We want to build a robot vacuum and mop with its own emptying station, for people with pets and full-time jobs who don't want to deal with dust more than about once a month. Plan on 60,000 sets a year. We make appliance parts and will build this on our own lines, so it should come together from units that can be checked before final assembly. Owners need to clean the floor brush without tools and change the battery with an ordinary screwdriver.

The robot has to get under furniture with 105 mm of room, pass a 400 mm gap between chair legs, find its way in the dark, sweep right up to a wall and stop at stairs. It should drive at 0.25 m/s and cross 18 mm door sills. We're promising 4,000 Pa of suction, 75 minutes at full suction and a full recharge within 8 hours. It carries 250 ml of water and at least 300 ml of dust, and weighs under 3 kg with the tank dry.

The station runs on 230 V household mains, rated 950 W for emptying, and holds at least 2.5 litres of dust. Keep it within 300 mm wide, 250 mm deep and 400 mm high, and under 4 kg. With the robot parked, the pair may be 620 mm long at most. It stands loose on the floor, so the robot has to cope with parking a few millimetres off. It must pass the household appliance safety rules, and the emptying noise has to be bearable in a hallway.

**Design reasoning**

**What the brief sets**

Robot with water: 2.5 + 0.25 = 2.75 kg, or 27 N. The hard cases are the 18 mm sill, carpet with a wet cloth dragging behind, and an emptying joint that seals although the robot parks slightly off.

**Fitting everything under 105 mm**

1. *Laser turret.* A camera would leave the top flat but sees nothing under a dark bed. A belt-driven laser scanner works there. The deck is 76 mm high and the turret reaches 95 mm.

2. *Round body, 350 mm across.* It can turn where it stands. Two side brushes of 80 mm radius sweep 10 mm beyond the bumper, 370 mm in all.

3. *One rear box for dust, water and pump.* A dust bin lifted out from above would compete with the turret and need its own duct to the station. The box, 196 mm wide and 34.7 mm high, slides out backward, and its emptying port already faces the station. The battery goes in front: 0.4 kg × 91 mm = 36 kg·mm outweighs the water's 0.25 × 94 = 24, which helps to keep the caster loaded.

**Driving, and getting over the sill**

4. *Sprung wheel arms.* The belly is 10 mm up, so resting on an 18 mm sill lifts it by 8 mm, and fixed wheels would hang in the air. Each 68 mm wheel sits on an arm 56.7 mm long that drops 28°, or 27 mm. The arm's spring pulls about 12.5 N at a 26 mm lever: 12.5 × 26 / 56.7 = 5.7 N at the wheel, and about 4 N at full drop. The nose is a ramp up to 21 mm.

5. *Wheel drive.* Three 13:50 stages give 57:1, so a 4,600 rpm motor turns the wheel at 81 rpm, or 0.29 m/s.
   - Carpet, assuming 0.15 rolling drag and 0.5 cloth friction: 27 × 0.15 + 3 × 0.5 = 5.6 N. Available: 2 × 0.12 N·m / 0.034 m = 7.1 N.
   - Sill, with half the weight on one wheel: 13.5 N × 30 mm = 0.40 N·m, against a 0.50 N·m peak.

**Picking up dirt**

6. *One floating roller.* It rises about 6 mm over rugs. A 9 W motor through 7.1:1 gives 1,200 rpm and 0.06 N·m. Bristle drag at an assumed 2.5 N and 0.6 friction on a 20 mm radius needs 0.03 N·m. The drive end is a crowned 6 mm square, so once the clipped guard is off, the roller tilts 9° and comes out by hand.

7. *Air path.* Roller hood, silicone bellows, box, pleated filter, then a bought blower rated 4,000 Pa at 25,000 rpm. The exhaust duct widens to more than twice its area before the side grille. The filter's seal is 3 mm foam in a 2 mm gap. It pushes the deck above it upward, so that deck has a 16 mm deep beam and props from the top shell.

8. *Mop.* The plate floats ±2 mm on four springs that press with about 3 N in all. More would take load off the wheels.

**Emptying without a drive-on plate**

9. *Rear docking.* A plate under the robot would have to be climbed with a wet cloth. Instead the robot backs up to the station: 347.5 + 3 + 211 = 561.5 mm. The silicone lip is 62 mm wide over a 44 mm port, and the robot's contacts are 20 mm wide for 5 mm plungers. Their faces stand at 15°, though, so the plungers' 4 mm stroke allows about 4 mm of side error.

10. *Bag above motor.* Side by side, the cage (117) and the bag (150) alone need 267 mm before walls and ducts, most of the 300 allowed. Stacked, the station is 260 mm wide and 347 mm high. The 950 W motor sits in rubber, and its air passes foam pads and filters on its way out.

**Materials and how they are made**

- At 60,000 a year the housings are injection moulded in ABS, with 0.6° draft. Edges where the mould halves shut on each other lean 3°.
- The station's shells, soleplate, shelf, docking panel, elbow duct and bag chamber are V0 ABS; the motor cage is V0 glass-filled nylon.
- Gears are moulded acetal. Caster fork, caster roller and brush hubs are nylon.
- Flaps, tube seals, bellows and mouth are moulded silicone.
- Foam, cloth and flat cover plates are die cut. Roller core and blades are cut from extruded lengths, and the riser from PVC pipe.
- Wheel axles are cold headed, hardened and ground.
- Bought: motors, blower, scanner, pump, battery pack, sensors, filter, bag, power supply and mains inlet.

**Leads**

- The main board lies over the front half with plugs round its edges. Wheel and roller leads have slack at their pivots.
- Sockets with unlike pin-outs differ in series or pole count, so a wrong plug does no harm.
- The pack's keyed plug is reached from its own well.
- Station leads are plugged in while its sides are still open; the display's and bag switch's plugs follow from above.

**Order of assembly**

1. Build and check the wheel arms, roller module, box, fan deck and top shell as units.
2. Into the chassis: sensors, caster, side drives, wheel arms with their cradles, roller module, box, deck, main board, scanner.
3. Bumper and its strip, then the top shell.
4. From below: battery, hatch, roller, guard, brushes, mop.
5. Station from the soleplate up: panel, duct, boards, shelf, motor and cage, shells, bag chamber, lid.

**Service**

- Battery: four screws. Roller, side brushes, mop, filter and bag: by hand.

**Check against the brief**

- Under 105 mm: met, 95. Gap of 400 mm: met, 350 rigid and 370 over the bristles.
- Dark rooms: met by the laser. Wall sweeping: met, 10 mm beyond the bumper.
- Stairs: four downward sensors; to be tested.
- 0.25 m/s: met, 0.29.
- 18 mm sill: to be tested. Torque suffices, but the tyre meets the edge so steeply that it needs a friction of 30 / 16 = 1.9, and rubber gives about 1. Unless its 2 mm lugs prove to hook the edge, it needs deeper lugs or a larger wheel.
- 4,000 Pa: the blower's rating; to be tested at the roller.
- 75 minutes: blower 2.3 A × 14.4 V = 33 W, roller 13, wheels 4, side brushes 3, scanner, pump and lamp 4: 75 Wh / 57 W = 79 minutes. The boards may add 3 W at most; to be tested. If they take more, the pack needs cells of higher capacity.
- Recharge in 8 hours: 5.2 Ah / 0.9 A = 5.8 h plus the taper; to be tested.
- Water, 250 ml: 252 as drawn, not yet shown with moulding tolerances and trapped air. The pump and dust chamber take the rest of the width. With the wall between tank and dust 4 mm nearer the tank's side, it would hold 4 × 137 × 30.9 mm = 17 ml less, or 235. To make room for the wall, the filter sits 3 mm off the fan's middle. That leaves 2 ml to spare, to be checked by filling a tank; if it falls short, wall and filter must move 1 mm more, for 4 ml.
- Dust, 300 ml: met, 373 − 57 for the filter = 316.
- Robot under 3 kg: met, 2.5. Station under 4 kg: met, about 3.5.
- 230 V, 950 W: met by the motor's rating. Bag of 2.5 litres: rated 3.2, and the shape drawn for it in the chamber holds about 2.7; to be measured there. A month per bag allows 2.5 l / 30 = 83 ml a day; to be tested with pets.
- Station size: met, 260 × 222 × 347 including the contact plungers. Pair: met, 561.5, or 567 with a side brush pointing ahead.
- Parking error: about 4 mm by geometry; to be tested.
- Tool-free roller, battery by screwdriver, units checked first: met.
- Safety rules: to be tested. The elbow duct and the bag chamber lie near the mains parts, where plain ABS would feed a fire. Both are therefore of the shells' V0 ABS, which costs a little more, and the fire tests must include them. Still to be worked out, then measured: the ozone that leaves the bag chamber, also with its lid open, and the UV-C light that strays from under the robot.
- Noise: to be tested.

**Open weak spots**

- The mop cannot lift, so it comes off before carpets are cleaned. The buyer has yet to say whether that suits owners who are out; if not, it needs a lift.
- With its lid open the light station rocks back on its feet at about 34 N × 0.06 m / 0.53 m = 4 N on the lid's edge, and tips over its rear edge at about 34 N × 0.1 m / 0.53 m = 6 N. The lid won't give way first: such a push presses its forks home on the hinge bar, because the lid bears on the shell's rim. The instructions have the station stand with its back at most 80 mm from a wall, which leaves room for the mains plug. The open lid reaches 10 mm behind the back, so the wall catches it after a lean of (80 − 10) / 530 = 0.13, or 8°. With its centre of mass less than 0.2 m up, the station goes over only past 26°; to be tested with an empty bag. Whether the instruction is enough is a question to the buyer; without a wall the soleplate needs ballast.

design.py (build123d, millimetres) builds the pieces and their assembly, and ends with product, the parts list, where each made piece names the folder of its shop programs. Its other words: bodies: what moves as one, the first standing still; joins: how the copies of a body hold; joints: a tree, each at 0 in the pose drawn; stops: copies that meet at the end of a range; couples: gears, screws, belts and cables; followers: pushed along until they touch; rolls: how it runs on the floor; springs: their two ends; cables: drawn only; order: each copy with the way it comes from, and how far; show: about six seconds of the product at work; along: threaded on before the wire is fixed; bends: pressed aside as the other moves; limbs: a latch, tab or flap that bends as part of its piece; yearly: how many are made in a year; spec: the ratings, loads, sizes and flows of such a product; drives: what moves each axis; tools: tool points with their payload. Part 1 of 4:

FILE: design.py
"""Robot vacuum and mop with laser turret, and its emptying station. +y is the robot's front."""
from functools import cache
from math import acos, asin, atan2, cos, degrees, hypot, pi, radians, sin, sqrt, tan

from build123d import *


def both(*points):
    """Each point, and its twin on the left."""
    return [(s * x, y) for x, y in points for s in (1, -1)]


def polar(r, angle, about=(0, 0)):
    return about[0] + r * cos(radians(angle)), about[1] + r * sin(radians(angle))


# Mouldings and screws
WALL, DRAFT = 2.2, 0.6
SLOPE = tan(radians(DRAFT))
COVE, ROOT = 1, 0.5  # inside corners: between walls, and at the root of a rib
SHUT_OFF = 3  # degrees, on an edge along which the mould's halves shut on each other
SHUT_SLOPE = tan(radians(SHUT_OFF))
BOSS, PILOT, CLEAR = 6.2, 2.35, 3.2  # for 2.9 tapping screws
SMALL_BOSS, SMALL_PILOT, SMALL_CLEAR = 4.8, 1.8, 2.4  # for 2.2 tapping screws
TIGHT, PIN_TIGHT = 0.04, 0.03  # interference of press fits that are captive, keyed or ribbed as well
CRUSH, KNURLED = 0.2, 0.08  # over crush ribs, and over a knurl

# Robot, outside
BUMPER_R, BODY_R, PLATE_R = 175, 172.5, 161.5
HEIGHT, TOP, PLATE_T = 95, 76, 1.5
SKIN = TOP - PLATE_T
CEILING = SKIN - 2
BUMPER_END, BUMPER_TRAVEL, BUMPER_SWAY, RIM_START, TONGUE_END = -0.2, 4, 2, -9.5, -9
BODY_START, CHASSIS_START = BUMPER_END - BUMPER_TRAVEL - 0.8, TONGUE_END - BUMPER_TRAVEL - 0.3
TURRET_Y, TURRET_D, COLLAR_D, COLLAR_TOP = 18, 74, 75, 78.5
TURRET_POSTS = [polar(33, a, (0, TURRET_Y)) for a in (30, 150, 270)]
KEYS, KEY_D, ISLAND_W = [(0, 96), (0, 125)], 15, 21
KEY_MID = (KEYS[0][1] + KEYS[1][1]) / 2
SWITCH_ANGLE, SWITCH_W, SWITCH_Z = 24, 24, 60

# Chassis and bumper
FLOOR, CHINE, SEAM, FRONT_R = 10, 16, 48, 166.5
INSIDE, NOSE_RUN, NOSE_TOP = FLOOR + WALL, 13, 21  # the nose is a ramp, which rides up a sill of 20
CHASSIS_STEP = CHASSIS_START - (SLOPE + SHUT_SLOPE) * (NOSE_TOP - FLOOR)
POST_TOP = 56
GUIDE_POSTS = both((76, 133), (155.5, 22))
SHELL_POSTS = GUIDE_POSTS + both((158, -28), (122, -104))
LIP, SKIRT_TONGUE = (70.2, 72.2), 68
BUMPER_FOOT, WINDOW_X, WINDOW_Z = NOSE_TOP + 2, 112, (49, 58)
BUMPER_HEEL = BUMPER_END - SHUT_SLOPE * (TOP - BUMPER_FOOT)  # its ends lean back toward its foot, and the skirt's ends with them
STRIP_SCREWS = [polar(172, 90 + a) for a in (54, -54, 81, -81)]
SPRING_X, SPRING_Z, SPRING_Y = 50, 66.6, (141, 159)
BUMP_SENSORS, BUMP_SENSOR_Z, BUMP_TURN, BUMP_BEAM = both((22, 130)), 54, 45, 11.2
CLIFFS, CLIFF_SIZE, CLIFF_Z = both((34, 147), (127, 85.5)), (14, 7), 17
FRONT_EYE, WALL_EYE, EYE_Z, EYE_T = (0, 151), (152.8, 44), 49, 2.2
REAR_EYES, REAR_EYE_Z = both((26, -153)), 57
SPEAKER_AT = (131, -68)
CONTACT_X, CONTACT_Z, CONTACT_T, CONTACT_W, CONTACT_H, TAG_W = 45, 54, 0.4, 20, 11.6, 7
CONTACT_TURN, TAG_Z, TAG_SCREW_R = degrees(asin(CONTACT_X / BODY_R)), CONTACT_Z + CONTACT_H / 2, 163
TAG_SCREWS = both(polar(TAG_SCREW_R, CONTACT_TURN - 90))
HATCH_SCREWS, HATCH_TOP, HATCH_HEAD, HATCH_SEAT = both((45, 64), (31, 118)), FLOOR + 2.4, FLOOR + 2.6, FLOOR + 4.4
BATTERY, BATTERY_Y = (135, 37.5, 37.5), 91  # eight 18650 cells, 4S2P
BATTERY_TOP, PLUG_BAY = HATCH_TOP + 2 + BATTERY[2], (-56, -38, 100, 126)
XH, VH = 2.5, 3.96  # pitch of the JST plugs
UV_Y, UV_SCREWS = 58, both((31, 58))

# Boards
BOARD, BOARD_AT, BOARD_T = (170, 66), (0, 91, POST_TOP), 1.6
BOARD_SCREWS = both((62, 67.8), (62, 114.2))
KEY_BOARD, KEY_BOARD_AT, KEY_SCREWS = (44, 54), (0, 105, 64.6), both((17, 92), (17, 126))
SOCKETS = {  # main board: place and turn of each socket
    **{f"{hand} {name}": (s * 80, y, 90) for hand, s in (("right", 1), ("left", -1)) for name, y in (("wheel", 71), ("drop", 83), ("brush", 91), ("cliff", 100))},
    **{name: (x, 63, 0) for name, x in (("switch", -52), ("charge", -44.5), ("fan", -33), ("keys", -20), ("rear eyes", -8), ("lidar", 11), ("uv", 21.5), ("speaker", 29), ("pump", 36.5), ("roller", 45))},
    "wall eye": (80, 110, 90), "front eye": (28, 119, 0), "left bump": (-30, 119, 0), "right bump": (41, 119, 0)}
BATTERY_SOCKET = (-47, 118.5)  # under the board, where it is reached from the battery's well
KEY_SOCKET, AERIAL_SOCKET, AERIAL_X, AERIAL_Z = (0, 83), (24, 102), 125, 62

# Wheel modules. In a gear case x runs from the output shaft to the motor, and z outward.
TRACK, WHEEL_D, WHEEL_W, HUB_D = 232, 68, 18, 58
AXLE_Z = WHEEL_D / 2
MODULE, PINION, GEAR, FACE = 0.6, 13, 50, 3.4
STAGE = MODULE * (PINION + GEAR) / 2
ARM, DROP = 3 * STAGE, 28
PLANES = (2.4, 6.2, 10)
CASE_X, CASE_R, CASE_H = TRACK / 2 + WHEEL_W / 2 + 1.5, 18.5, 14
LUG_R, LUG_PIN = 26, SMALL_BOSS
CASE_SCREWS = [(STAGE / 2, 16.6), (STAGE / 2, -16.6), (ARM + 14.5, 0), (ARM, LUG_R)]  # the spring hooks on the last one's boss
WELL = (105.5, 145.6, -37, 75.8)
CRADLE_TOP = LIP[0] - 0.2
CRADLE_SCREWS = [(110, 83.2), (114, -44.5), (138, -44.5)]
WHEEL_SPRING_X, ANCHOR_Y, ANCHOR_Z = 132.5, -30, AXLE_Z + LUG_R - 5
WHEEL_SPRING_L, WHEEL_SPRING_TENSION = ARM - ANCHOR_Y - LUG_PIN, 2.5  # its lengths count between its pins, and each hook reaches round a pin beyond that; wound in, N
SWITCH_CASE, SWITCH_FOOT, SWITCH_LUG, LEVER_ROOT, LEVER_L = (19.8, 10.2, 6.4), 2.9, 3.5, (-8.6, 7.6), 16  # long-stroke detector switch, from the middle of its holes
SWITCH_HOLES, LEVER_FREE, LEVER_TRAVEL, LEVER_PRESSED = both((4.75, 0)), 21, 19.5, 14.5  # degrees; it changes over after 7, so its tip is pressed 2 past that and has 1.4 to spare
LEVER_TIP = polar(LEVER_L, LEVER_FREE - LEVER_PRESSED, LEVER_ROOT)
DROP_SWITCH_AT, DROP_SEAT = (116, ARM - LEVER_TIP[0]), CRADLE_TOP - 2.4
CAM_R = DROP_SEAT - SWITCH_FOOT - LEVER_TIP[1] - 0.15 - AXLE_Z
MOTOR_D, MOTOR_SHAFT, MOTOR_SCREWS = 27.7, 2.3, 16  # face of the 365 and 385 motors
WHEEL_MOTOR_L, ROLLER_MOTOR_L = 32.6, 38
SQUARE = 3.5

# Caster and side brushes
CASTER_Y, TRAIL, CASTER_D, FORK_TOP, STEM_TOP = 135, 6, 18, 26.6, 41
FORK_R, FORK_FOOT, FORK_RIM, CASTER_PIN_L = 17, 3.5, 21, 24
BRUSHES, BRUSH_R, BRUSH_ARMS = both((105, 100)), 80, (0, 180)  # the tips sweep 10 beyond the bumper's side
BRUSH_HUB, TUFT_Z = (3.4, 9.4), 6.9
SIDE_MOTOR_TURN, SIDE_SCREWS, SIDE_SEAT, SIDE_TOP = 60, both((17.5, 10)), 28, 52

# Roller module
ROLLER_Y, ROLLER_R, ROLLER_L, CORE_D = 12, 20, 162, 18
PEG, PEG_LAND, PEG_TIP, ROLLER_TILT = 6, (84, 85.4), 87, 9  # the drive square bears on a short land, so the roller swings out at its idle end
HOOD_R, HOOD_X, HOOD_FOOT = 23.5, 87, 7
FLOAT_Y, FLOAT, SINK, ARM_X, HOOK_X, HOOK_W = 60, 7, 1.5, 74, 45, 8.2
REST_Y, SKI, OPENING_FRONT = -22, (34, -9), 47
CAP_SCREWS = both((80, 69))
R_MODULE, R_GEAR, R_OUT, R_LEAN, R_CASE_H = 0.8, 40, 30, 27, 10.4
R_CLUSTER = R_MODULE * (PINION + R_OUT) / 2
R_MOTOR = R_CLUSTER + R_MODULE * (PINION + R_GEAR) / 2
R_COVER_SCREWS = [polar(15.8, 125), polar(15.8, 235), (R_MOTOR + 11.5, 0)]
R_MOUNT = 26.5
THROAT_W, THROAT_H, THROAT_Z, THROAT_GRIP = 52, 16, 28, 0.35
THROAT_Y, THROAT_WALL, THROAT_COLLAR = ROLLER_Y - HOOD_R - 0.4, (-26.6, -24.4), (18, 40)

# Lidar, fan and box
LIDAR_SCREWS = both((40, 51), (36, -33))
LIDAR_MOTOR, LIDAR_PULLEYS, BELT_Z = (-51, TURRET_Y), (54, 9), 67
FAN_AT, FAN_Z, FAN_H, OUTLET_Y, OUTLET_W = (18, -88), 53, 13, -61, 28
EXHAUST_Y, EXHAUST_W, EXHAUST_Z, FLARE = -69, 54, FAN_Z + FAN_H / 2, (-34, -133)
FAN_SCREWS = [polar(46, a, FAN_AT) for a in (20, 205, 290)]
DECK_TOP, DECK_SCREWS = SEAM + 2, both((50, -24.6), (101.8, -118))
DECK_BEAM, BEAM_TOP, DECK_PROPS = -139, 66, [(-31, -119), (70, -119), (70, -56)]
BOX_X, BOX_FRONT, BOX_FOOT, BOX_RIM, BOX_TOP, BOX_WALL = 98, -28.5, 12.3, 45, 47, 1.8
BAY_X, BAY_FRONT = BOX_X + 0.3, BOX_FRONT + 0.5
PARTITIONS = (-29, 73)  # 252 ml of water, 373 ml for the dust and its filter, pump
FILTER = (-23, 65, -116, -60)
PORT_BACK, PORT_W, PORT_TOP = -146, 44, 30
LATCH_Y, LATCH_TRAVEL, GRIP_W, GRIP_TOP = -157, 3.4, 22.6, 54
FILLER_AT, PUMP_AT, OUTLET_AT, PLUG_X, POLE_X = (-66, -90), (85, -68), (81, -118), 85, 3.5
MOP_STUDS, MOP_FRONT, MOP_R, CLOTH_T, MOP_FLOAT = both((58, -52), (58, -138)), -42, 160, 4, 2
MOP_TOP, MOP_SKI, GROMMET_H = CLOTH_T + 1.8, 135, 3

# Station: its own origin lies under its middle
ST_W, ST_D, ST_H, ST_CORNER, ST_SIDE_R, ST_FRONT_R = 260, 211, 347, 62, 375, 600
ST_CORNER_AT = (65.5, 39.5)
LID_EDGE, LID_CREST, LID_PANEL = 6.8, 13, 18.5
BEZEL_W, BEZEL_PROUD = 165, 5.5
# Station, height of its seams and all of its inside
DOCK_GAP, DOCK_TRAVEL = 3, 130
ST_Y = -(BODY_R + DOCK_GAP + ST_D / 2 + DOCK_TRAVEL)
ST_WALL, ST_FOOT, ST_SOLE, ST_SHELF, ST_SEAM, ST_LEDGE, ST_RIM = 2.5, 2, 4.5, 62, 180, 330, 340
SHELF_TOP, BAG_FLOOR, FLANGE_TOP = ST_SHELF + ST_WALL, 182, ST_LEDGE + ST_WALL
SOLE_POSTS, TALL_POSTS = both((70, -80), (98, 58)), both((80, -52), (72, 58))
PANEL_X, PANEL_TOP, PANEL_SCREW_X, SEAT_Y, BEACON_X, BEACON_Z = 75, 100, 62, 80, 14, 72
PANEL_GATE, PANEL_PARTING = (16, 1.2), 1.8  # the mould parts this far behind the panel's face
MOUTH_W, MOUTH_H, MOUTH_GRIP, ELBOW_Y = 48, 20, 0.3, 66
MOUTH_Z, MOUTH_BORE, MOUTH_LIP = BOX_FOOT + MOUTH_H / 2, (41, 13), (62, 27)
ELBOW_FOOT, ELBOW_ROOF, ELBOW_SCREWS = ST_SOLE + 2, 34, [(33, 50), (-33, 56), (-78, -27)]
RISER_AT, RISER_D = (-78, 0), 36
VAC_AT, VAC_Z, VAC_H = (12, 0), 68, 102
CAGE_ANGLES = (20, 140, 230)
CAGE_SCREWS, SCREEN_SCREWS, SCREEN_T = [polar(64, a, VAC_AT) for a in CAGE_ANGLES], [polar(36, a, VAC_AT) for a in (0, 120, 240)], 1.2
HINGE_Y, HINGE_Z, LID_OPEN, NECK_W, FORK_W, KNUCKLE_PITCH = -93.5, 340.7, 95, 6.2, 3.2, 10
NECKS, FORKS = [KNUCKLE_PITCH * k for k in range(-3, 4)], [KNUCKLE_PITCH * (k + 0.5) for k in range(-3, 3)]
SCOOP_W, SCOOP_DEPTH, SCOOP_FOOT, ST_SHOULDER = 64, 16, 316, ST_RIM - 5
HINGE_X = NECKS[-1] + NECK_W / 2
BEZEL_Z, BEZEL_H, BEZEL_SCREW_X, BEZEL_SEAT, BAG_INLET_Z = 280, 60, 60, 96, 275
DISPLAY_Z, DISPLAY_FACE, DISPLAY_T, DISPLAY_SOCKET_Z = BEZEL_Z + 4, ST_D / 2 + BEZEL_PROUD - 1.4, 5, BEZEL_Z - 6
VENT_Z, PAD_X, PAD_T, MOTOR_FILTER, GRID_TOP = 114, 100, 10, (62, 5), 5.6
PIPE, PIPE_TOP, RAIL_X, RAIL_DRAFT, BAG_COLLAR_T, BAG_SWITCH_Y = (42, 49), BAG_INLET_Z + 22, 23.8, 0.5, 2.4, 17.6
SUPPLY_AT, SUPPLY_HOLES = (58, -40), [(x, y) for x in (-34, 34) for y in (-17, 17)]
CONTROL, CONTROL_AT, CONTROL_HOLES = (80, 46), (-22, -58, 12), [(x, y) for x in (-35, 35) for y in (-18, 18)]
CONTROL_SOCKETS = {"supply": (24, -18), "relay": (15, -18), "ozone": (6, -18), "display": (-6, -18), "bag": (-18, -18), "contacts": (20, 18), "beacons": (-20, 18)}
RELAY_AT, OZONE_AT, UNIT_SCREWS = (76, 14), (10, -77), [(-24, 0), (24, 0)]
SEAL_SEAT, OZONE_H = BAG_FLOOR - 2, 26  # the chamber comes down on foam rings, 3 thick, round the ozone nozzle and the bag switch's socket
OZONE_Z = SEAL_SEAT - OZONE_H
MOTOR_WAY, REAR_WAY, FRONT_WAY, BAG_WAY, OZONE_WAY = (46, -20), (-30, -84), (0, 89), (-86, 39), (10, -73)
SHELF_WAYS = [MOTOR_WAY, REAR_WAY, FRONT_WAY]
INLET_X, INLET_Z, INLET_SEAT, INLET_CUT, INLET_FLANGE = 42, 36, -96.2, (27.5, 32), (31, 36)  # IEC 60320 with a fuse drawer, for a 3 mm panel
FEET = both((88, 62), (92, -58))
ST_COVE, LID_DISH, GATE_WELL = ST_WALL / 2, ST_H - 4, (8, 2.4)  # the well is the point of an 8 mm drill

ACROSS, ALONG = Plane.YZ, Plane.XZ  # sketches of (y, z) offset toward +x, and of (x, z) offset toward -y


# Sketches and features that the pieces share
def rect(x0, x1, y0, y1, r=0):
    with BuildSketch() as s, Locations(((x0 + x1) / 2, (y0 + y1) / 2)):
        RectangleRounded(abs(x1 - x0), abs(y1 - y0), r) if r else Rectangle(abs(x1 - x0), abs(y1 - y0))
    return s.sketch


def rects(w, h, points=((0, 0),), r=0):
    with BuildSketch() as s, Locations(*points):
        RectangleRounded(w, h, r) if r else Rectangle(w, h)
    return s.sketch


def discs(d, points=((0, 0),)):
    with BuildSketch() as s, Locations(*points):
        Circle(d / 2)
    return s.sketch


def slot(a, b, d):
    with BuildSketch() as s, Locations(((a[0] + b[0]) / 2, (a[1] + b[1]) / 2)):
        SlotCenterToCenter(hypot(b[0] - a[0], b[1] - a[1]), d, rotation=degrees(atan2(b[1] - a[1], b[0] - a[0])))
    return s.sketch


def poly(*points):
    """A polygon; a third number rounds that corner."""
    corners = [p[:2] for p in points]
    clockwise = sum(a[0] * b[1] - a[1] * b[0] for a, b in zip(corners, corners[1:] + corners[:1])) < 0
    with BuildSketch() as s:
        Polygon(*(corners[::-1] if clockwise else corners), align=None)
        for p in points:
            if len(p) == 3:
                fillet(s.vertices().sort_by_distance((p[0], p[1], 0))[0], p[2])
    return s.sketch


def hull(*circles):
    """The outline round circles (x, r) that stand in a row on the x axis."""
    with BuildSketch() as s:
        for (a, ra), (b, rb) in zip(circles, circles[1:]):
            turn = degrees(acos((ra - rb) / (b - a)))
            add(poly(polar(ra, turn, (a, 0)), polar(ra, -turn, (a, 0)), polar(rb, -turn, (b, 0)), polar(rb, turn, (b, 0))))
        for x, r in circles:
            add(discs(2 * r, [(x, 0)]))
    return s.sketch


def paired(sketch):
    with BuildSketch() as s:
        add(sketch)
        mirror(about=Plane.YZ)
    return s.sketch


@cache
def teeth(module, count, shift, backlash=0.06):
    """Involute teeth of 20 degrees, with one tooth on +x."""
    pitch, angle = module * count / 2, radians(20)
    base, tip, root = pitch * cos(angle), pitch + module * (1 + shift), pitch - module * (1.25 - shift)
    involute = lambda a: tan(a) - a
    half = lambda r: degrees((module * (pi / 2 + 2 * shift * tan(angle)) - backlash) / (2 * pitch) + involute(angle) - involute(acos(min(base / r, 1))))
    foot = base if base > root + 0.1 else root
    with BuildSketch() as s:
        with BuildLine(mode=Mode.PRIVATE) as tooth:
            for side in (-1, 1):
                ThreePointArc(*[polar(r, side * half(r)) for r in (foot, (foot + tip) / 2, tip)])
                if foot > root:
                    Line(polar(root, side * half(foot)), polar(foot, side * half(foot)))
            ThreePointArc(*[polar(tip, side * half(tip)) for side in (-1, 0, 1)])
            ThreePointArc(polar(root, half(foot)), polar(root, 180 / count), polar(root, 360 / count - half(foot)))
        make_face([edge.rotate(Axis.Z, 360 * k / count) for k in range(count) for edge in tooth.edges()])
    return s.sketch


def prism(sketch, z0, z1, angle=DRAFT, on=Plane.XY):
    """Solids with the sketch's size at z0, drafted so that they grow thinner toward z1."""
    solids = []
    for face in sketch.faces():
        solid = extrude(face if face.normal_at().Z > 0 else -face, amount=abs(z1 - z0), mode=Mode.PRIVATE).solid()
        if angle:
            solid = solid.draft([f for f in solid.faces() if abs(f.normal_at().Z) < 0.5], Plane.XY, angle)
        solids.append((solid if z1 > z0 else solid.mirror(Plane.XY)).moved(on.offset(z0).location))
    return solids


def pad(sketch, z0, z1, draft=DRAFT, on=Plane.XY):
    add(prism(sketch, z0, z1, draft, on))


def pocket(sketch, z0, z1, draft=DRAFT, on=Plane.XY, cove=0):
    """A pocket with its mouth at z0; cove rounds the corner between its walls and its floor."""
    rooms = prism(sketch, z0, z1, draft, on)
    if cove:
        rooms = [room.fillet(cove, room.faces().sort_by(on.location.z_axis)[-1 if z1 > z0 else 0].edges()) for room in rooms]
    add(rooms, mode=Mode.SUBTRACT)


def plate(sketch, z0, z1, on=Plane.XY):
    pad(sketch, z0, z1, 0, on)


def pierce(sketch, z0, z1, on=Plane.XY):
    pocket(sketch, z0, z1, 0, on)


def trim(sketch, z0, z1, draft=0, on=Plane.XY):
    add(prism(sketch, z0, z1, draft, on), mode=Mode.INTERSECT)


def turned(*profile, at=(0, 0), mode=Mode.ADD):
    """A profile of (r, z) revolved about the upright axis through a point; its seam lies toward the rear."""
    side = Plane((*at, 0), x_dir=(0, -1, 0), z_dir=(-1, 0, 0))
    return revolve((side * poly(*profile)).faces(), Axis((*at, 0), (0, 0, 1)), mode=mode)


def bosses(points, z0, z1, small=False, depth=9, on=Plane.XY):
    """Screw bosses from z0 to z1, with pilot holes from their free ends; a stout core pin needs no draft, and leaves its pilot straight."""
    way = 1 if z1 > z0 else -1
    pad(discs((SMALL_BOSS if small else BOSS) + 2 * SLOPE * max(abs(z1 - z0) - 25, 0), points), z0, z1, on=on)
    pocket(discs(SMALL_PILOT if small else PILOT, points), z1, z1 - way * depth, DRAFT if small or depth > 9 else 0, on)


def seat(d, z0, z1, points=((0, 0),), tight=TIGHT, ribs=0):
    """The seat of a pressed bush or pin, with its mouth at z0: a drafted lead-in, then a straight land with crush ribs."""
    land = z1 + (2.9 if z0 > z1 else -2.9)
    bore = discs(d - tight, points)
    if ribs:
        bore -= discs(1.6, [polar((d - CRUSH) / 2 + 0.8, 360 * (k + 0.5) / ribs, at) for at in points for k in range(ribs)])
    pocket(discs(d + 0.2, points), z0, land)
    pierce(bore, land, z1)


def socket(w, h, points=((0, 0),), r=0):
    """The socket of a pressed unit, with two crush ribs on each of the sides that are w apart."""
    ribs = [(x + u * ((w - CRUSH) / 2 + 0.8), y + v * h / 4) for x, y in points for u in (1, -1) for v in (1, -1)]
    return rects(w - TIGHT, h - TIGHT, points, r) - discs(1.6, ribs)


def inside_corners(part, *heights):
    """The sharp edges in which two faces meet round a hollow: all, or those whose middles lie at these heights."""
    sides, corners = {}, ShapeList()
    for face in part.faces():
        for edge in face.edges():
            sides.setdefault(edge, []).append(face)
    for edge, faces in sides.items():
        at = edge.position_at(0.5)
        if not heights or any(abs(at.Z - z) < 0.01 for z in heights):
            if faces[0].normal_at(at).cross(faces[-1].normal_at(at)).dot(edge.tangent_at(0.5)) < -0.5:
                corners.append(edge)
    return corners


def mirrored(part, about):
    with BuildPart() as p:
        add(part)
        mirror(about=about, mode=Mode.REPLACE)
    return p.part


def moved(points, to, turn=0):
    return [polar(hypot(x, y), degrees(atan2(y, x)) + turn, to) for x, y in points]


# Robot: chassis, covers and bumper
def well_sketch(grow=0):
    return rect(WELL[0] - grow, WELL[1] + grow, WELL[2] - grow, WELL[3] + grow, 1.5 + grow)


def side_screws():
    return [p for at, s in zip(BRUSHES, (1, -1)) for p in moved(SIDE_SCREWS, at, s * SIDE_MOTOR_TURN)]


def chassis_body(wall):
    """The chassis as a solid, less a wall all round: narrower in front, where the bumper covers it."""
    def bowl(r, run, chine):
        lean = SLOPE * (SEAM - chine) * (-1 if wall else 1)
        return (0, FLOOR + wall), (r - run - 0.4 * wall, FLOOR + wall), (r - wall, chine + 0.4 * wall), (r - wall - lean, SEAM), (r - wall - lean, SEAM + 30), (0, SEAM + 30)

    with BuildPart() as p:
        turned(*bowl(BODY_R, CHINE - FLOOR, CHINE))
        trim(rect(-200, 200, -200, CHASSIS_START - wall + SLOPE * 64 * bool(wall)), *((SEAM + 30, FLOOR) if wall else (FLOOR, SEAM + 30)), DRAFT)
        if not wall:  # under the nose's top, the step leans back for the mould's shut-off
            pocket(rect(-200, 200, CHASSIS_STEP, 200), FLOOR, NOSE_TOP, SHUT_OFF)
        turned(*bowl(FRONT_R, NOSE_RUN, NOSE_TOP))
    return p.part


def battery_well(grow=0):
    """The pack's room, and the bay beside it for its plug and lead."""
    x0, x1, y0, y1 = PLUG_BAY
    return rects(BATTERY[0] + 1.4 + 2 * grow, BATTERY[1] + 1.4 + 2 * grow, [(0, BATTERY_Y)], 1.6 + grow) + rect(x0 - grow, x1 + grow, y0, y1 + grow, 2 + grow)


def hatch_outline(grow=0):
    ears = [slot(screw, (screw[0], BATTERY_Y), 10.6 + 2 * grow) for screw in HATCH_SCREWS]
    wing = rect(PLUG_BAY[0] - 2.6 - grow, HATCH_SCREWS[3][0] + grow, PLUG_BAY[2], PLUG_BAY[3] + 2.6 + grow, 3 + grow)
    return rects(BATTERY[0] + 7 + 2 * grow, BATTERY[1] + 7 + 2 * grow, [(0, BATTERY_Y)], 4 + grow) + wing + ears


def wheel_openings():
    """The floor in front of each opening stops the arm at full drop."""
    ledge = ARM + (CASE_R - (AXLE_Z - INSIDE) * cos(radians(DROP))) / sin(radians(DROP))
    return paired(rect(WELL[0] + 0.1, WELL[1] - 0.1, WELL[2] + 0.1, ledge, 1.5))


@cache
def make_chassis():
    tower = [(s * SPRING_X, 144) for s in (1, -1)]
    caster = [(0, CASTER_Y)]
    with BuildPart() as p:
        add(chassis_body(0))
        trim(discs(400), FLOOR, SEAM)
        add(chassis_body(WALL), mode=Mode.SUBTRACT)
        pocket(rect(-200, 200, BODY_START + 0.4, 200), SEAM, AXLE_Z)
        # Wheel wells with the lower halves of the arms' pivots, and the bay of the box
        pad(paired(well_sketch(WALL)), FLOOR + 1, AXLE_Z)
        pad(rect(-BAY_X - 2.4, BAY_X + 2.4, -150, BAY_FRONT + 2.4, 3), FLOOR + 1, SEAM)
        fillet(inside_corners(p.part).filter_by(lambda e: e.bounding_box().size.Z < 0.1), COVE)
        with BuildPart(mode=Mode.PRIVATE) as wells:
            add(chassis_body(WALL))
            trim(paired(well_sketch(SLOPE * (AXLE_Z - FLOOR - 1))), AXLE_Z, FLOOR, DRAFT)
        add(wells.part, mode=Mode.SUBTRACT)
        # The battery's well and the caster's, both hollow from below
        pad(battery_well(2), FLOOR + 1, BATTERY_TOP + 2)
        pad(hatch_outline(2.2), FLOOR + 1, HATCH_TOP + 2)
        fillet(inside_corners(p.part, INSIDE, HATCH_TOP + 2).filter_by(lambda e: abs(e.center().X) < BAY_X and e.center().Y > OPENING_FRONT), ROOT)
        pad(discs(2 * FORK_R + 6, caster), FLOOR + 1, FORK_TOP + 2.4)
        pad(discs(8.4, caster), FORK_TOP + 2, STEM_TOP)
        fillet(inside_corners(p.part, FORK_TOP + 2.4).filter_by(GeomType.CIRCLE), COVE)
        # Bosses of cradles and deck, and the walls round the throat
        bosses(both(*CRADLE_SCREWS), FLOOR + 1, AXLE_Z)
        pad(rect(-35, 35, BAY_FRONT, THROAT_WALL[1] + 0.2), FLOOR + 1, SEAM)
        pad(rects(2.6, 6, [(PLUG_X + s * POLE_X, BAY_FRONT + 4.4) for s in (1, -1)]), FLOOR + 1, SEAM - 7.5)  # seats and back stops of the pump's spring pins
        bosses(DECK_SCREWS, FLOOR + 1, SEAM)
        # Seats of the hatch's screws, posts and spring towers, all hollow from below
        pad(discs(13, HATCH_SCREWS), FLOOR + 1, HATCH_SEAT + 2)
        pad(discs(10.6, SHELL_POSTS), FLOOR + 1, POST_TOP)
        pad(rects(13, 14, tower, 2), FLOOR + 1, SPRING_Z - 3.1)
        pad(paired(rect(SPRING_X - 5.2, SPRING_X + 5.2, SPRING_Y[0] - 2, SPRING_Y[0] + 4.5) - rect(SPRING_X - 3.3, SPRING_X + 3.3, SPRING_Y[0], 150)), SPRING_Z - 3.2, CRADLE_TOP)
        # Seats of boards, sensors and drives
        bosses(BOARD_SCREWS + LIDAR_SCREWS[:2], FLOOR + 1, POST_TOP)
        bosses(BUMP_SENSORS, FLOOR + 1, BUMP_SENSOR_Z)
        bosses([WALL_EYE], FLOOR + 1, EYE_Z)
        bosses([FRONT_EYE], FORK_TOP + 2, EYE_Z)
        bosses(side_screws(), FLOOR + 1, SIDE_SEAT, depth=8.2)
        bosses(UV_SCREWS, FLOOR + 1, INSIDE + 6, small=True, depth=6)
        pad(discs(BOSS, HATCH_SCREWS), HATCH_SEAT, HATCH_SEAT + 10.2)
        pad(rects(CLIFF_SIZE[0] + 3.8, CLIFF_SIZE[1] + 3.8, CLIFFS, 2), FLOOR + 1, CLIFF_Z + 5)
        plate(discs(32, [SPEAKER_AT]) - discs(28.2, [SPEAKER_AT]), FLOOR + 1, INSIDE + 2.5)
        # Pivot saddles and rest of the floating roller housing
        pad(paired(rect(ARM_X + 2, ARM_X + 4.4, FLOAT_Y - 7, FLOAT_Y + 8)), FLOOR + 1, ROLLER_R + 2.8)
        bosses(CAP_SCREWS, FLOOR + 1, ROLLER_R + 2.8)
        pad(rect(-71, -69, -26.5, -18), FLOOR + 1, ROLLER_R - (FLOAT_Y - REST_Y) * sin(radians(SINK)))
        add(chassis_body(0), mode=Mode.INTERSECT)
        for s in (1, -1):
            pierce(poly((FLOAT_Y - 2.6, ROLLER_R - 2.6, 2), (FLOAT_Y + 2.6, ROLLER_R - 2.6, 2), (FLOAT_Y + 2.7, ROLLER_R + 3), (FLOAT_Y - 2.7, ROLLER_R + 3)), s * ARM_X, s * (ARM_X + 5), ACROSS)
            pierce(discs(31.3, [(ARM, AXLE_Z)]), s * (WELL[0] - 3), s * (WELL[0] + 1), ACROSS)
            pierce(discs(8.3, [(ARM, AXLE_Z)]), s * (WELL[1] - 1), s * (WELL[1] + 3), ACROSS)
        pierce(wheel_openings(), FLOOR, CHINE)
        pocket(rect(-BAY_X - 0.4, BAY_X + 0.4, -190, BAY_FRONT + 0.4, 1.5), SEAM, INSIDE, cove=0.8)
        pierce(rect(-BOX_X + 7, BOX_X - 7, -190, BAY_FRONT - 0.1, 3), FLOOR, INSIDE)
        pocket(rect(-32.3, 32.3, BAY_FRONT - 1, THROAT_WALL[0] + 0.3), SEAM, THROAT_COLLAR[0] - 2.5)
        pocket(rect(-THROAT_W / 2 - 2.3, THROAT_W / 2 + 2.3, BAY_FRONT, BAY_FRONT + 5), SEAM, THROAT_COLLAR[0])
        pocket(rect(PLUG_X - 6.2, PLUG_X + 6.2, BAY_FRONT - 4, BOX_FRONT + 6.15), SEAM, SEAM - 10)
        pierce(poly((-94, -16.5, 2), (72, -16.5), (72, -19.5), (103, -19.5), (103, OPENING_FRONT, 2), (-94, OPENING_FRONT, 2)), FLOOR, INSIDE)
        pocket(battery_well(), FLOOR, BATTERY_TOP, cove=COVE)
        pierce(rects(15.4, 11, [BATTERY_SOCKET], 1), BATTERY_TOP, BATTERY_TOP + 2)
        pocket(discs(2 * FORK_R + 2, caster), FLOOR, FORK_TOP + 0.1, cove=COVE)
        pocket(discs(4.5, caster), FORK_TOP, STEM_TOP)
        pocket(rects(1.8, 10, caster), STEM_TOP, STEM_TOP - 11)  # slit, so that the caster pulls out from below
        pocket(discs(7.2, SHELL_POSTS), FLOOR, POST_TOP - 2)
        pierce(discs(CLEAR, SHELL_POSTS), POST_TOP - 2, POST_TOP)
        pocket(rects(9.2, 10.2, tower, 1), FLOOR, SPRING_Z - 5.1)
        # The hatch is let in flush, and the cliff sensors stand back behind the ramp
        pierce(hatch_outline(0.2), FLOOR, HATCH_TOP)
        pierce(discs(9.4, HATCH_SCREWS), HATCH_TOP, HATCH_SEAT)
        pierce(discs(PILOT, HATCH_SCREWS), HATCH_SEAT, HATCH_SEAT + 8.6)
        pocket(rects(CLIFF_SIZE[0] + 0.5, CLIFF_SIZE[1] + 0.5, CLIFFS, 1.2), FLOOR, CLIFF_Z)
        pierce(socket(*CLIFF_SIZE, CLIFFS, 1), CLIFF_Z, CLIFF_Z + 5)
        pierce(rects(50, 8, [(0, UV_Y)], 2) + discs(9, BRUSHES) + (rects(2.4, 30, moved([(x, 0) for x in (-8, -4, 0, 4, 8)], SPEAKER_AT)) & discs(23, [SPEAKER_AT])), FLOOR, INSIDE)
    return p.part


def grille_sketch():
    return rects(17, 3, [(EXHAUST_Y + 18.5 * j, EXHAUST_Z + 4.2 * (k - 1.5)) for j in (-1, 0, 1) for k in range(4)])


def switch_plane():
    return ALONG.rotated((0, 0, SWITCH_ANGLE))


def switch_window():
    x, half = (BODY_R - 1.25) * sin(radians(SWITCH_ANGLE)), (SWITCH_W / 2 - 2) * cos(radians(SWITCH_ANGLE)) + 0.65
    return rect(x - half, x + half, SWITCH_Z - 3.55, SWITCH_Z + 3.55, 0.5)


def rear_windows():
    """For the two docking receivers, and slits for the tags of the charge contacts."""
    slits = both((polar(BODY_R - WALL / 2, CONTACT_TURN - 90)[0], TAG_Z - CONTACT_T / 2))
    return rects(12, 6, [(x, REAR_EYE_Z + 4.5) for x, _ in REAR_EYES], 2) + rects(TAG_W + 1, 1.2, slits)


def grip_notch(grow=0):
    """Room for a thumb over the ledge of the box's latch."""
    return rect(-GRIP_W / 2 - grow, GRIP_W / 2 + grow, -190, LATCH_Y - 5.3 + grow)


def skirt_tongues(roof=False):
    """The skirt runs on inside the bumper's ends, which slide and sway over it; its roof is the floor of the gap behind them."""
    face = BODY_R - BUMPER_SWAY - 0.8
    tongue = rect(face - 1.8, face, BODY_START - 1.5, BUMPER_END - 0.8)
    return paired(tongue + rect(PLATE_R + 0.3, face, BODY_START, BUMPER_END - 0.8) if roof else tongue)


def skirt_side():
    """The skirt from the side: its ends lean back both ways from the tongues' roof, where the mould parts."""
    end = lambda z: (BODY_START - SHUT_SLOPE * abs(z - SKIRT_TONGUE), z)
    return poly((-200, SEAM), end(SEAM), end(SKIRT_TONGUE), end(TOP), (-200, TOP))


@cache
def make_top_shell():
    skirt_top = BODY_R - SLOPE * (TOP - SEAM)
    turret = [(0, TURRET_Y)]
    with BuildPart() as p:
        # Rear rim and skirt, with the step at the bumper's ends
        turned((PLATE_R - 1, CEILING), (skirt_top - WALL, CEILING - 0.6, 2.5), (BODY_R - WALL, SEAM), (BODY_R, SEAM), (skirt_top, TOP - 1.2, 4.5),
               (PLATE_R + 0.2, TOP), (PLATE_R + 0.2, SKIN), (PLATE_R - 1, SKIN))
        pad(paired(rect(BODY_R - BUMPER_SWAY - 2.8, BODY_R - 1.5, BODY_START - 2.6, 0)), CEILING + 0.2, SEAM)
        trim(skirt_side(), -200, 200, on=ACROSS)
        pierce(rect(-200, 200, RIM_START, 0), SKIN - 1, TOP)
        plate(discs(2 * PLATE_R), CEILING, SKIN)
        plate(skirt_tongues(roof=True), SKIRT_TONGUE, SKIRT_TONGUE - 1.8)
        pad(skirt_tongues(), SKIRT_TONGUE - 1.8, SEAM)
        # Collar of the turret
        turned((0, SKIN - 1), (COLLAR_D / 2, SKIN - 1), (COLLAR_D / 2 - 0.1, COLLAR_TOP, 1), (0, COLLAR_TOP), at=turret[0])
        pocket(discs(COLLAR_D - 3.6, turret), CEILING, COLLAR_TOP - 2)
        pierce(discs(60, turret) + discs(SMALL_CLEAR, TURRET_POSTS), COLLAR_TOP - 2, COLLAR_TOP)
        # Seat of the key pad, bosses, stiffening ribs and the roller's upper stop
        pierce(slot(*KEYS, ISLAND_W + 4.4), SKIN - 0.8, SKIN)
        pierce(discs(KEY_D + 1, KEYS), CEILING, SKIN)
        bosses(KEY_SCREWS, CEILING, KEY_BOARD_AT[2] + BOARD_T, small=True, depth=6)
        pad(discs(7, SHELL_POSTS), CEILING, POST_TOP)
        pocket(discs(PILOT, SHELL_POSTS), POST_TOP, POST_TOP + 15)
        plate(paired(rect(106, 128, -92.2, -91)), CEILING, CEILING - 2.8)
        bosses(TAG_SCREWS, CEILING + 0.2, TAG_Z, small=True, depth=7)
        # Ribs and props hold the fan deck down against the filter's seal
        pad(rects(1.8, 25, both((GRIP_W / 2 + 4, 14.3 - BODY_R))), CEILING + 0.2, DECK_TOP)
        pad(rects(1.8, 10, [(x, DECK_BEAM) for x in (-60, 0, 52)]), CEILING, BEAM_TOP)
        pad(discs(8, DECK_PROPS), CEILING, DECK_TOP)
        pocket(discs(4.6, DECK_PROPS), DECK_TOP, CEILING)
        pad(rect(-73, -71.2, ROLLER_Y - 6, ROLLER_Y + 6), CEILING, ROLLER_R + HOOD_R + (FLOAT_Y - ROLLER_Y) * sin(radians(FLOAT)))
        pierce(switch_window(), 146, BODY_R, ALONG)
        # Exhaust grille, windows at the rear and the notch over the latch
        pierce(grille_sketch(), FLARE[1], -BODY_R, ACROSS)
        pierce(rear_windows(), BODY_R - 10.5, BODY_R + 1, ALONG)
        pocket(grip_notch(), SEAM, GRIP_TOP)
    return p.part


@cache
def make_top_plate():
    with BuildPart() as p:
        with BuildSketch():
            Circle(PLATE_R)
            with Locations((0, TURRET_Y)):
                Circle(COLLAR_D / 2 + 0.2, mode=Mode.SUBTRACT)
            add(slot(*KEYS, ISLAND_W + 0.4), mode=Mode.SUBTRACT)
        extrude(amount=PLATE_T)
    return p.part


@cache
def make_turret_cap():
    r = TURRET_D / 2
    with BuildPart() as p:
        turned((0, HEIGHT), (r - 0.1, HEIGHT, 1.2), (r, HEIGHT - 6), (r - 1.8, HEIGHT - 6), (r - 1.9, HEIGHT - 2, 0.6), (0, HEIGHT - 2), at=(0, TURRET_Y))
        pad(discs(5.4, TURRET_POSTS), HEIGHT - 2, COLLAR_TOP)
        pocket(discs(SMALL_PILOT, TURRET_POSTS), COLLAR_TOP, COLLAR_TOP + 12)
    return p.part


@cache
def make_key_pad():
    switch_top = KEY_BOARD_AT[2] + BOARD_T + 5
    with BuildPart() as p:
        plate(slot(*KEYS, ISLAND_W + 4), SKIN - 0.8, SKIN)
        plate(slot(*KEYS, ISLAND_W), SKIN, TOP + 0.6)
        fillet(p.edges().group_by(Axis.Z)[-1], 0.5)
        pierce(rects(11, 1, [(0, KEY_MID)], 0.4), TOP + 0.1, TOP + 0.6)
        for key in KEYS:
            turned((0, TOP), (KEY_D / 2, TOP), (KEY_D / 2, TOP + 0.6), (KEY_D / 2 - 0.8, TOP + 1.2), (0, TOP + 1.2), at=key)
        # Each key hangs on a thin web, and its post stands on a switch
        pocket(discs(KEY_D + 2, KEYS), SKIN - 0.8, TOP - 0.2, 5)
        pad(discs(5, KEYS), TOP, switch_top, 2)
    return p.part


def bumper_slot():
    return rect(-WINDOW_X, WINDOW_X, *WINDOW_Z, 4)


def wall_eye_window():
    return slot((WALL_EYE[1], EYE_Z + 1), (WALL_EYE[1], EYE_Z + 9), 9)


def bumper_wall(z):
    """Outer radius of the bumper at a height."""
    return BUMPER_R - SLOPE * (z - BUMPER_FOOT)


def guide_window(x, y):
    """A diamond round a post of 7: the springs centre the bumper in its rear corner, and a blow from the side slides it along an edge at 45 degrees.

    Such a blow takes only that side's vane into its sensor's beam, 1.4 away; a blow from ahead takes both.
    """
    r, middle = 3.5, y + BUMPER_TRAVEL / 2
    reach = r * sqrt(2)
    return poly((x, y - reach, r), (x + BUMPER_SWAY + reach, middle, r), (x, y + BUMPER_TRAVEL + reach, r), (x - BUMPER_SWAY - reach, middle, r))


@cache
def make_bumper():
    low, high = LIP
    crown = bumper_wall(TOP - 1)
    with BuildPart() as p:
        turned((BUMPER_R - 2, BUMPER_FOOT), (BUMPER_R, BUMPER_FOOT), (crown, TOP - 1, 4.5), (167.6, TOP - 1, 1.5), (166, high), (158, high), (158, low), (167.2, low),
               (168.7, TOP - 3, 0.6), (crown - 2, TOP - 3, 2.5))
        trim(rect(-200, 200, BUMPER_HEEL, 200), BUMPER_FOOT, TOP, SHUT_OFF)
        pad(paired(poly((BODY_R - 0.1, TONGUE_END), (BODY_R + 1.4, TONGUE_END), (BUMPER_R - 0.2, 1), (BUMPER_R - 1.6, 1))), BUMPER_FOOT, SEAM - 4)
        # Tabs that slide on the shell's posts, spring seats, vanes for the bump sensors and the strip's bosses
        plate(paired(poly((27, 157), (27, 137, 2), (64, 137), (68, 126, 3), (84, 126, 3), (92, 130), (88, 139), (60, 151)) + poly((146.5, 14, 2), (162, 14), (158, 38), (146.5, 38, 2))), low, high)
        pierce(Sketch() + [guide_window(*post) for post in GUIDE_POSTS], low, high)
        pad(paired(rect(SPRING_X - 5, SPRING_X + 5, SPRING_Y[1] - 2.5, SPRING_Y[1] + 1.6) - rect(SPRING_X - 3.3, SPRING_X + 3.3, 150, SPRING_Y[1])), TOP - 2.9, SPRING_Z - 4)
        pierce(paired(rect(SPRING_X - 6, SPRING_X + 6, 150, 165)) & discs(332), high, TOP)
        pad(paired(Pos(BUMP_SENSORS[0]) * Rot(0, 0, -BUMP_TURN) * rects(1.6, 6, [(-1.4, BUMP_BEAM + 4.4)])), low, BUMP_SENSOR_Z + 5)
        pad(discs(5.5, STRIP_SCREWS) & discs(2 * crown - 0.8), TOP - 4, BUMPER_FOOT, 0.5)
        plate(discs(5.5, STRIP_SCREWS) & discs(2 * BODY_R), TOP - 4, TOP - 2.5)
        pocket(discs(SMALL_PILOT, STRIP_SCREWS), BUMPER_FOOT, BUMPER_FOOT + 8)
        pierce(bumper_slot(), -120, -BUMPER_R - 1, ALONG)
        pierce(wall_eye_window(), 162, BUMPER_R, ACROSS)
    return p.part


@cache
def make_bumper_window():
    r = bumper_wall(sum(WINDOW_Z) / 2)
    with BuildPart() as p:
        plate(rect(-WINDOW_X + 0.05, WINDOW_X - 0.05, WINDOW_Z[0] + 0.05, WINDOW_Z[1] - 0.05, 4), -120, -BUMPER_R, ALONG)
        trim(discs(2 * r - 0.2) - discs(2 * r - 3.8), 0, TOP)
    return p.part


@cache
def make_bumper_strip():
    inner, under = FRONT_R + BUMPER_TRAVEL + 0.3, BUMPER_FOOT - 2
    with BuildPart() as p:
        turned((inner, under), (BUMPER_R - 0.6, under), (BUMPER_R, under + 1.2), (BUMPER_R, BUMPER_FOOT), (inner, BUMPER_FOOT))
        plate(discs(4.6, STRIP_SCREWS), under, BUMPER_FOOT)
        trim(rect(-200, 200, BUMPER_HEEL, 200), 0, TOP)
        pierce(discs(SMALL_CLEAR, STRIP_SCREWS), 0, TOP)
    return p.part

@cache
def make_battery_hatch():
    with BuildPart() as p:
        plate(hatch_outline(), FLOOR, HATCH_TOP)
        plate(discs(9, HATCH_SCREWS), HATCH_TOP, HATCH_SEAT)
        pierce(discs(6, HATCH_SCREWS), FLOOR, HATCH_HEAD)
        pierce(discs(CLEAR, HATCH_SCREWS), HATCH_HEAD, HATCH_SEAT)
    return p.part


@cache
def make_battery_pad():  # squeezed by a third, it holds the pack up against the roof of its well
    with BuildPart() as p:
        plate(rects(24, 18, r=2), 0, 3)
    return p.part


def filter_sketch(grow, r=4):
    return rect(FILTER[0] - grow, FILTER[1] + grow, FILTER[2] - grow, FILTER[3] + grow, r)


@cache
def make_fan_deck():  # the roof of the box's bay
    screw_x, screw_y = DECK_SCREWS[2]
    beam = poly((0, DECK_BEAM - 1), (80, DECK_BEAM - 1), (screw_x - 4.4, screw_y - 4), (screw_x - 6, screw_y - 2.8), (79.2, DECK_BEAM + 1), (0, DECK_BEAM + 1))
    with BuildPart() as p:
        plate((rect(-BAY_X - 2.2, BAY_X + 2.2, -180, BAY_FRONT + 2.2, 3) & discs(2 * 169.2)) + rects(9, 9, DECK_SCREWS, 2), SEAM, DECK_TOP)
        bosses(FAN_SCREWS, DECK_TOP, FAN_Z + 6, depth=8)
        bosses(LIDAR_SCREWS[2:], DECK_TOP, POST_TOP, depth=8)
        bosses(REAR_EYES, DECK_TOP, REAR_EYE_Z, depth=8)
        # A deep beam from screw to screw behind the seal, and ribs from it to the front
        pad(paired(beam), DECK_TOP, BEAM_TOP)
        pad(rect(75, 76.8, DECK_BEAM, -31) + rect(-42.8, -41, DECK_BEAM, -84), DECK_TOP, DECK_TOP + 12)
        pad(rect(-75.5, 75.5, -41.6, -39.8), DECK_TOP, DECK_TOP + 9)
        fillet(inside_corners(p.part, DECK_TOP), COVE)
        plate(filter_sketch(7.5, 7.5) - filter_sketch(-2, 2) - discs(10, DECK_PROPS), DECK_TOP, DECK_TOP + 1)
        # Hood over the latch's ledge
        pad(grip_notch(1.8) & discs(2 * 169.1), DECK_TOP, GRIP_TOP + 1.8)
        pocket(grip_notch(), SEAM, GRIP_TOP)
        # Groove of the filter's seal, and the rib that keeps the throat's collar down and backs its flange
        pierce(filter_sketch(6, 6) - filter_sketch(-0.5, 3.5), SEAM, SEAM + 1)
        plate(rect(-THROAT_W / 2, THROAT_W / 2, BAY_FRONT, THROAT_WALL[1]), SEAM, DECK_TOP)
        pad(rect(-THROAT_W / 2, THROAT_W / 2, THROAT_WALL[0], THROAT_WALL[0] + 1.6), SEAM, THROAT_COLLAR[1])
        pierce(discs(CLEAR, DECK_SCREWS) + discs(26, [FAN_AT]) + rects(14.6, 4.6, [(0, LATCH_Y + 2.2)]), SEAM, DECK_TOP)
    return p.part


@cache
def make_filter_seal():  # 3 thick in a gap of 2, which its 22 N open by 0.6 at most; it lies over the joint between the box and the filter's frame
    with BuildPart() as p:
        plate(filter_sketch(5.5, 5.5) - filter_sketch(0), 0, 3)
    return p.part


def ring(outer, bore, height):
    with BuildPart() as p:
        with BuildSketch():
            Circle(outer / 2)
            Circle(bore / 2, mode=Mode.SUBTRACT)
        extrude(amount=height)
    return p.part


@cache
def make_fan_gasket():  # squeezed by a third
    return ring(44, 26, 1.5 * (FAN_Z - DECK_TOP))


DUCT_START, DUCT_END, FOAM_T = -26, 169.6, 5


def duct_body(wall):
    """The exhaust duct as a solid: from the fan's outlet it widens to twice the area."""
    sections = []
    for x, y, width in ((DUCT_START, OUTLET_Y, OUTLET_W), (FLARE[0], OUTLET_Y, OUTLET_W), (FLARE[1], EXHAUST_Y, EXHAUST_W - 2), (-DUCT_END, EXHAUST_Y, EXHAUST_W - 2)):
        grow = wall + SLOPE * (DUCT_START - x)
        sections.append((ACROSS.offset(x) * rects(width + 2 * grow, FAN_H + 2 * grow, [(y, EXHAUST_Z)], 1 + grow)).face())
    return loft(sections, ruled=True, mode=Mode.PRIVATE)


@cache
def make_exhaust_duct():
    with BuildPart() as p:
        add(duct_body(1.45))
        add(duct_body(0.05), mode=Mode.SUBTRACT)
        trim(discs(2 * DUCT_END), 0, TOP)
    return p.part


@cache
def make_exhaust_foam():  # open cells, 20 to the inch
    with BuildPart() as p:
        plate(rects(EXHAUST_W + 0.6, FAN_H + 2.8, r=2.4), 0, FOAM_T)
    return p.part


TAG_L, CONTACT_NECK = BODY_R - TAG_SCREW_R + 7, 1.6


@cache
def make_charge_contact():  # its face lies on the skirt; its tag goes through the skirt, is screwed to a boss and takes the lead
    t = CONTACT_T
    with BuildPart() as p:
        plate(poly((-t, -CONTACT_H), (0, -CONTACT_H), (0, -t, t), (TAG_L, -t), (TAG_L, 0), (-t, 0, 2 * t)), -TAG_W / 2, TAG_W / 2, ACROSS)
        plate(rect(-CONTACT_W / 2, CONTACT_W / 2, -CONTACT_H, -CONTACT_NECK, 1), 0, t, ALONG)
        pierce(discs(SMALL_CLEAR, [(0, BODY_R - TAG_SCREW_R)]), -t, 0)
    return p.part


def board(size, holes, d):
    with BuildPart() as p:
        with BuildSketch():
            RectangleRounded(*size, 3)
            with Locations(*holes):
                Circle(d / 2, mode=Mode.SUBTRACT)
        extrude(amount=BOARD_T)
    return p.part


@cache
def make_main_board():
    with BuildPart() as p:
        add(board(BOARD, [(x, y - BOARD_AT[1]) for x, y in BOARD_SCREWS], CLEAR))
        pierce(discs(1.7, [(BATTERY_SOCKET[0] + k * VH, BATTERY_SOCKET[1] - BOARD_AT[1]) for k in (-1, 0, 1)]), 0, BOARD_T)
    return p.part


@cache
def make_key_board():
    return board(KEY_BOARD, [(x, y - KEY_BOARD_AT[1]) for x, y in KEY_SCREWS], SMALL_CLEAR)


# Wheel modules
def pinion(module):
    with BuildPart() as p:
        plate(teeth(module, PINION, 0.25), 0, FACE + 0.4)
        pierce(discs(MOTOR_SHAFT - KNURLED), 0, FACE + 0.4)
    return p.part


def web(module, count, hub):
    """Thins a gear wheel between its hub and its rim."""
    room = discs(module * (count - 8)) - discs(hub)
    pocket(room, 0, 0.8, 10)
    pocket(room, FACE, FACE - 0.8, 10)


def cluster(module, count):
    with BuildPart() as p:
        plate(teeth(module, count, -0.25), 0, FACE)
        web(module, count, module * (PINION + 3.5))
        plate(teeth(module, PINION, 0.25), FACE, 2 * FACE + 0.6)
        pierce(discs(2.1), 0, 2 * FACE + 0.6)
    return p.part


@cache
def make_wheel_pinion():
    return pinion(MODULE)


@cache
def make_wheel_cluster():
    return cluster(MODULE, GEAR)


@cache
def make_wheel_gear():
    with BuildPart() as p:
        plate(teeth(MODULE, GEAR, -0.25), 0, FACE)
        web(MODULE, GEAR, 10)
        pierce(rects(SQUARE - TIGHT, SQUARE - TIGHT), 0, FACE)
    return p.part


AXLE = (-18, -7.6, PLANES[2], PLANES[2] + FACE + 0.2, 18)  # knurl for the hub, journal, square for the gear, journal
COLLAR = (-1.25, 0.25)  # bears on the end of the bush


def axle_profile(stock=0):
    main, end = 2.48 + stock, 1.48 + stock
    return [(0, AXLE[0]), (1.7, AXLE[0]), (2, AXLE[0] + 0.4), (2, AXLE[1]), (main, AXLE[1]), (main, COLLAR[0]), (3, COLLAR[0]), (3, COLLAR[1]), (2.5, COLLAR[1]),
            (2.5, AXLE[3]), (end, AXLE[3]), (end, AXLE[4] - 0.3), (1.2, AXLE[4]), (0, AXLE[4])]


@cache
def make_axle():
    with BuildPart() as p:
        turned(*axle_profile())
        pierce(discs(8) - rects(SQUARE, SQUARE), AXLE[2], AXLE[3])
    return p.part


def case_outline(grow=0):
    return slot((0, 0), (ARM, 0), 2 * (CASE_R + grow))


def lug_outline():
    return poly((ARM - 11, 16), (ARM + 9, 15), (ARM + 3.5, LUG_R + 3.5, 3), (ARM - 3.5, LUG_R + 3.5, 3))


def motor_face(x):
    return discs(10.1, [(x, 0)]) + discs(2.7, [(x, s * MOTOR_SCREWS / 2) for s in (1, -1)])


@cache
def make_gear_case():
    pins = [(STAGE, 0), (2 * STAGE, 0)]
    with BuildPart() as p:
        pad(case_outline(), 0, CASE_H)
        pad(lug_outline(), 0, 2)
        pocket(case_outline(-2), CASE_H, 2)
        bosses(CASE_SCREWS, 0, CASE_H, small=True, depth=7)
        fillet(inside_corners(p.part, 2), COVE)
        pad(discs(5.6, pins[:1]), 2, PLANES[1] - 0.1)
        plate(discs(5.6, pins[1:]), 2, PLANES[0] - 0.1)
        # The sleeve round the motor is the arm's inner pivot
        pad(discs(33.2, [(ARM, 0)]), 0, -20.7, 1)
        pad(discs(31.05, [(ARM, 0)]), -20.7, -23.5, 1)
        pocket(discs(MOTOR_D + 1.1, [(ARM, 0)]), -23.5, 0, 1)
        pad(discs(12), 0, -7.4)
        fillet(inside_corners(p.part, 0), COVE)
        # The sleeve's cam changes the drop switch over when the wheel has fallen by 20
        pad(poly(*[polar(r, a, (ARM, 0)) for r, a in ((16, 88), (CAM_R, 90 - DROP + 3), (CAM_R, 90 - DROP - 3), (16, 50))]), 0, -14, 0.5)
        plate(discs(4.4, pins), 0, -1.1)
        seat(8, -7.4, -1.4, ribs=6)
        pocket(discs(7.1), -1.4, 0, 2)
        pocket(discs(7.1) + motor_face(ARM), 2, 0, 2)
        seat(2, PLANES[1], 0, pins, PIN_TIGHT)
    return p.part


@cache
def make_gear_cover():
    pins, outside = [(STAGE, 0), (2 * STAGE, 0)], CASE_H + 2
    with BuildPart() as p:
        plate(case_outline() + lug_outline() + discs(SMALL_BOSS, CASE_SCREWS), CASE_H, outside)
        plate(discs(5.6, pins[:1]), CASE_H, PLANES[1] + 2 * FACE + 0.75)
        pad(discs(5.6, pins[1:]), CASE_H, PLANES[0] + 2 * FACE + 0.75)
        pad(discs(10), outside, CASE_H + 4)
        plate(discs(4.4, pins), outside, outside + 1.3)
        pad(discs(10, [(ARM, 0)]), outside, outside + 3)
        pad(discs(8.05, [(ARM, 0)]), outside + 3, outside + 5.8)
        pocket(discs(4.6, [(ARM, 0)]), CASE_H, outside + 4)
        seat(6, CASE_H, CASE_H + 3, ribs=4)
        pierce(discs(4), CASE_H + 3, CASE_H + 4)
        pocket(discs(2.18, pins), PLANES[0] + 2 * FACE + 0.75, outside + 0.2)
        pierce(discs(SMALL_CLEAR, CASE_SCREWS), CASE_H, outside)
    return p.part


@cache
def make_left_gear_case():
    return mirrored(make_gear_case(), Plane.XY)


@cache
def make_left_gear_cover():
    return mirrored(make_gear_cover(), Plane.XY)


def hub_keys(grow):
    return discs(3 + grow, [polar(HUB_D / 2 - 0.3, a) for a in range(0, 360, 60)])


@cache
def make_wheel_hub():
    """z = 0 is the wheel's inboard face. The hub's cup overlaps the bush's boss, and keeps hair out."""
    reach = WHEEL_W + 1.5 + AXLE[1]
    with BuildPart() as p:
        plate(discs(HUB_D + 4), 0, 1.6)
        pad(discs(HUB_D) - discs(HUB_D - 4), 1.6, WHEEL_W, 1)
        pad(hub_keys(0), 1.6, WHEEL_W - 3)
        for angle in range(0, 180, 60):
            pad(rects(HUB_D - 3, 1.4).rotate(Axis.Z, angle), 1.6, reach - 1)
        pad(discs(9), 1.6, reach)
        pad(discs(17.2) - discs(13.8), 1.6, WHEEL_W - 2, 1)
        in_bay = lambda e: 8 < hypot(e.position_at(0.5).X, e.position_at(0.5).Y) < HUB_D / 2 - 1  # between cup, spokes and rim
        fillet(inside_corners(p.part).filter_by(in_bay).filter_by(lambda e: e.bounding_box().size.Z > 1), 0.8)
        fillet(inside_corners(p.part, 1.6).filter_by(in_bay), ROOT)
        pierce(discs(4 - TIGHT), reach, 0)
    return p.part


@cache
def make_tyre():
    middle, lugs = WHEEL_W / 2 + 0.8, 20
    with BuildPart() as p:
        turned((HUB_D / 2 - 0.7, 1.6), (WHEEL_D / 2 - 0.15, 1.6, 1), (WHEEL_D / 2, middle), (WHEEL_D / 2 - 0.15, WHEEL_W, 1), (HUB_D / 2 - 0.9, WHEEL_W))
        pocket(hub_keys(0.1), 1.6, WHEEL_W - 2.9)
        for face, phase in ((1.6, 0.25), (WHEEL_W, 0.75)):
            with BuildSketch(mode=Mode.PRIVATE) as grooves, PolarLocations(WHEEL_D / 2, lugs, start_angle=phase * 360 / lugs):
                Rectangle(4, 3.4)
            pocket(grooves.sketch, face, middle, 1)
    return p.part


@cache
def make_wheel_cradle():
    roof, case_top = CRADLE_TOP - 1.8, AXLE_Z + CASE_R
    length, _, thick = SWITCH_CASE
    anchor = [(WHEEL_SPRING_X, ANCHOR_Y)]
    with BuildPart() as p:
        pad(well_sketch(WALL), AXLE_Z, CRADLE_TOP)
        plate(rects(9, 11, [(x, y - (1 if y > 0 else -1)) for x, y in CRADLE_SCREWS], 2), AXLE_Z, AXLE_Z + 2.4)
        pad(rect(WELL[1] + 1, 151, 30, 32.6), AXLE_Z, CRADLE_TOP)  # carries the bumper's side tab
        pocket(well_sketch(0.2), AXLE_Z, roof)
        # Upper stop of the arm, anchor of its spring with the slot through which it is hooked on, and socket of the drop switch
        pad(rect(137, WELL[1] + 0.6, 0, 2.2), roof, case_top)
        pad(discs(LUG_PIN + 0.2, anchor), roof, ANCHOR_Z)
        pocket(discs(SMALL_PILOT, anchor), ANCHOR_Z, ANCHOR_Z + 9)
        pierce(rect(WHEEL_SPRING_X - 4, WHEEL_SPRING_X + 4, ANCHOR_Y + 6, ARM - 2, 2), roof, CRADLE_TOP)
        pad(rects(thick + 2.8, length + 3, [DROP_SWITCH_AT], 1), roof, DROP_SEAT - 2.9)
        pierce(socket(thick, length, [DROP_SWITCH_AT]), DROP_SEAT - 2.9, DROP_SEAT)
        pierce(rects(4, 18, [DROP_SWITCH_AT]) + rect(WELL[0] + 0.5, CASE_X - 0.5, -16, 16, 2), DROP_SEAT, CRADLE_TOP)
        pierce(discs(31.3, [(ARM, AXLE_Z)]), WELL[0] - 3, WELL[0] + 1, ACROSS)
        pierce(discs(8.3, [(ARM, AXLE_Z)]), WELL[1] - 1, WELL[1] + 3, ACROSS)
        pierce(discs(CLEAR, CRADLE_SCREWS), AXLE_Z, AXLE_Z + 2.4)
    return p.part


@cache
def make_left_wheel_cradle():
    return mirrored(make_wheel_cradle(), Plane.YZ)
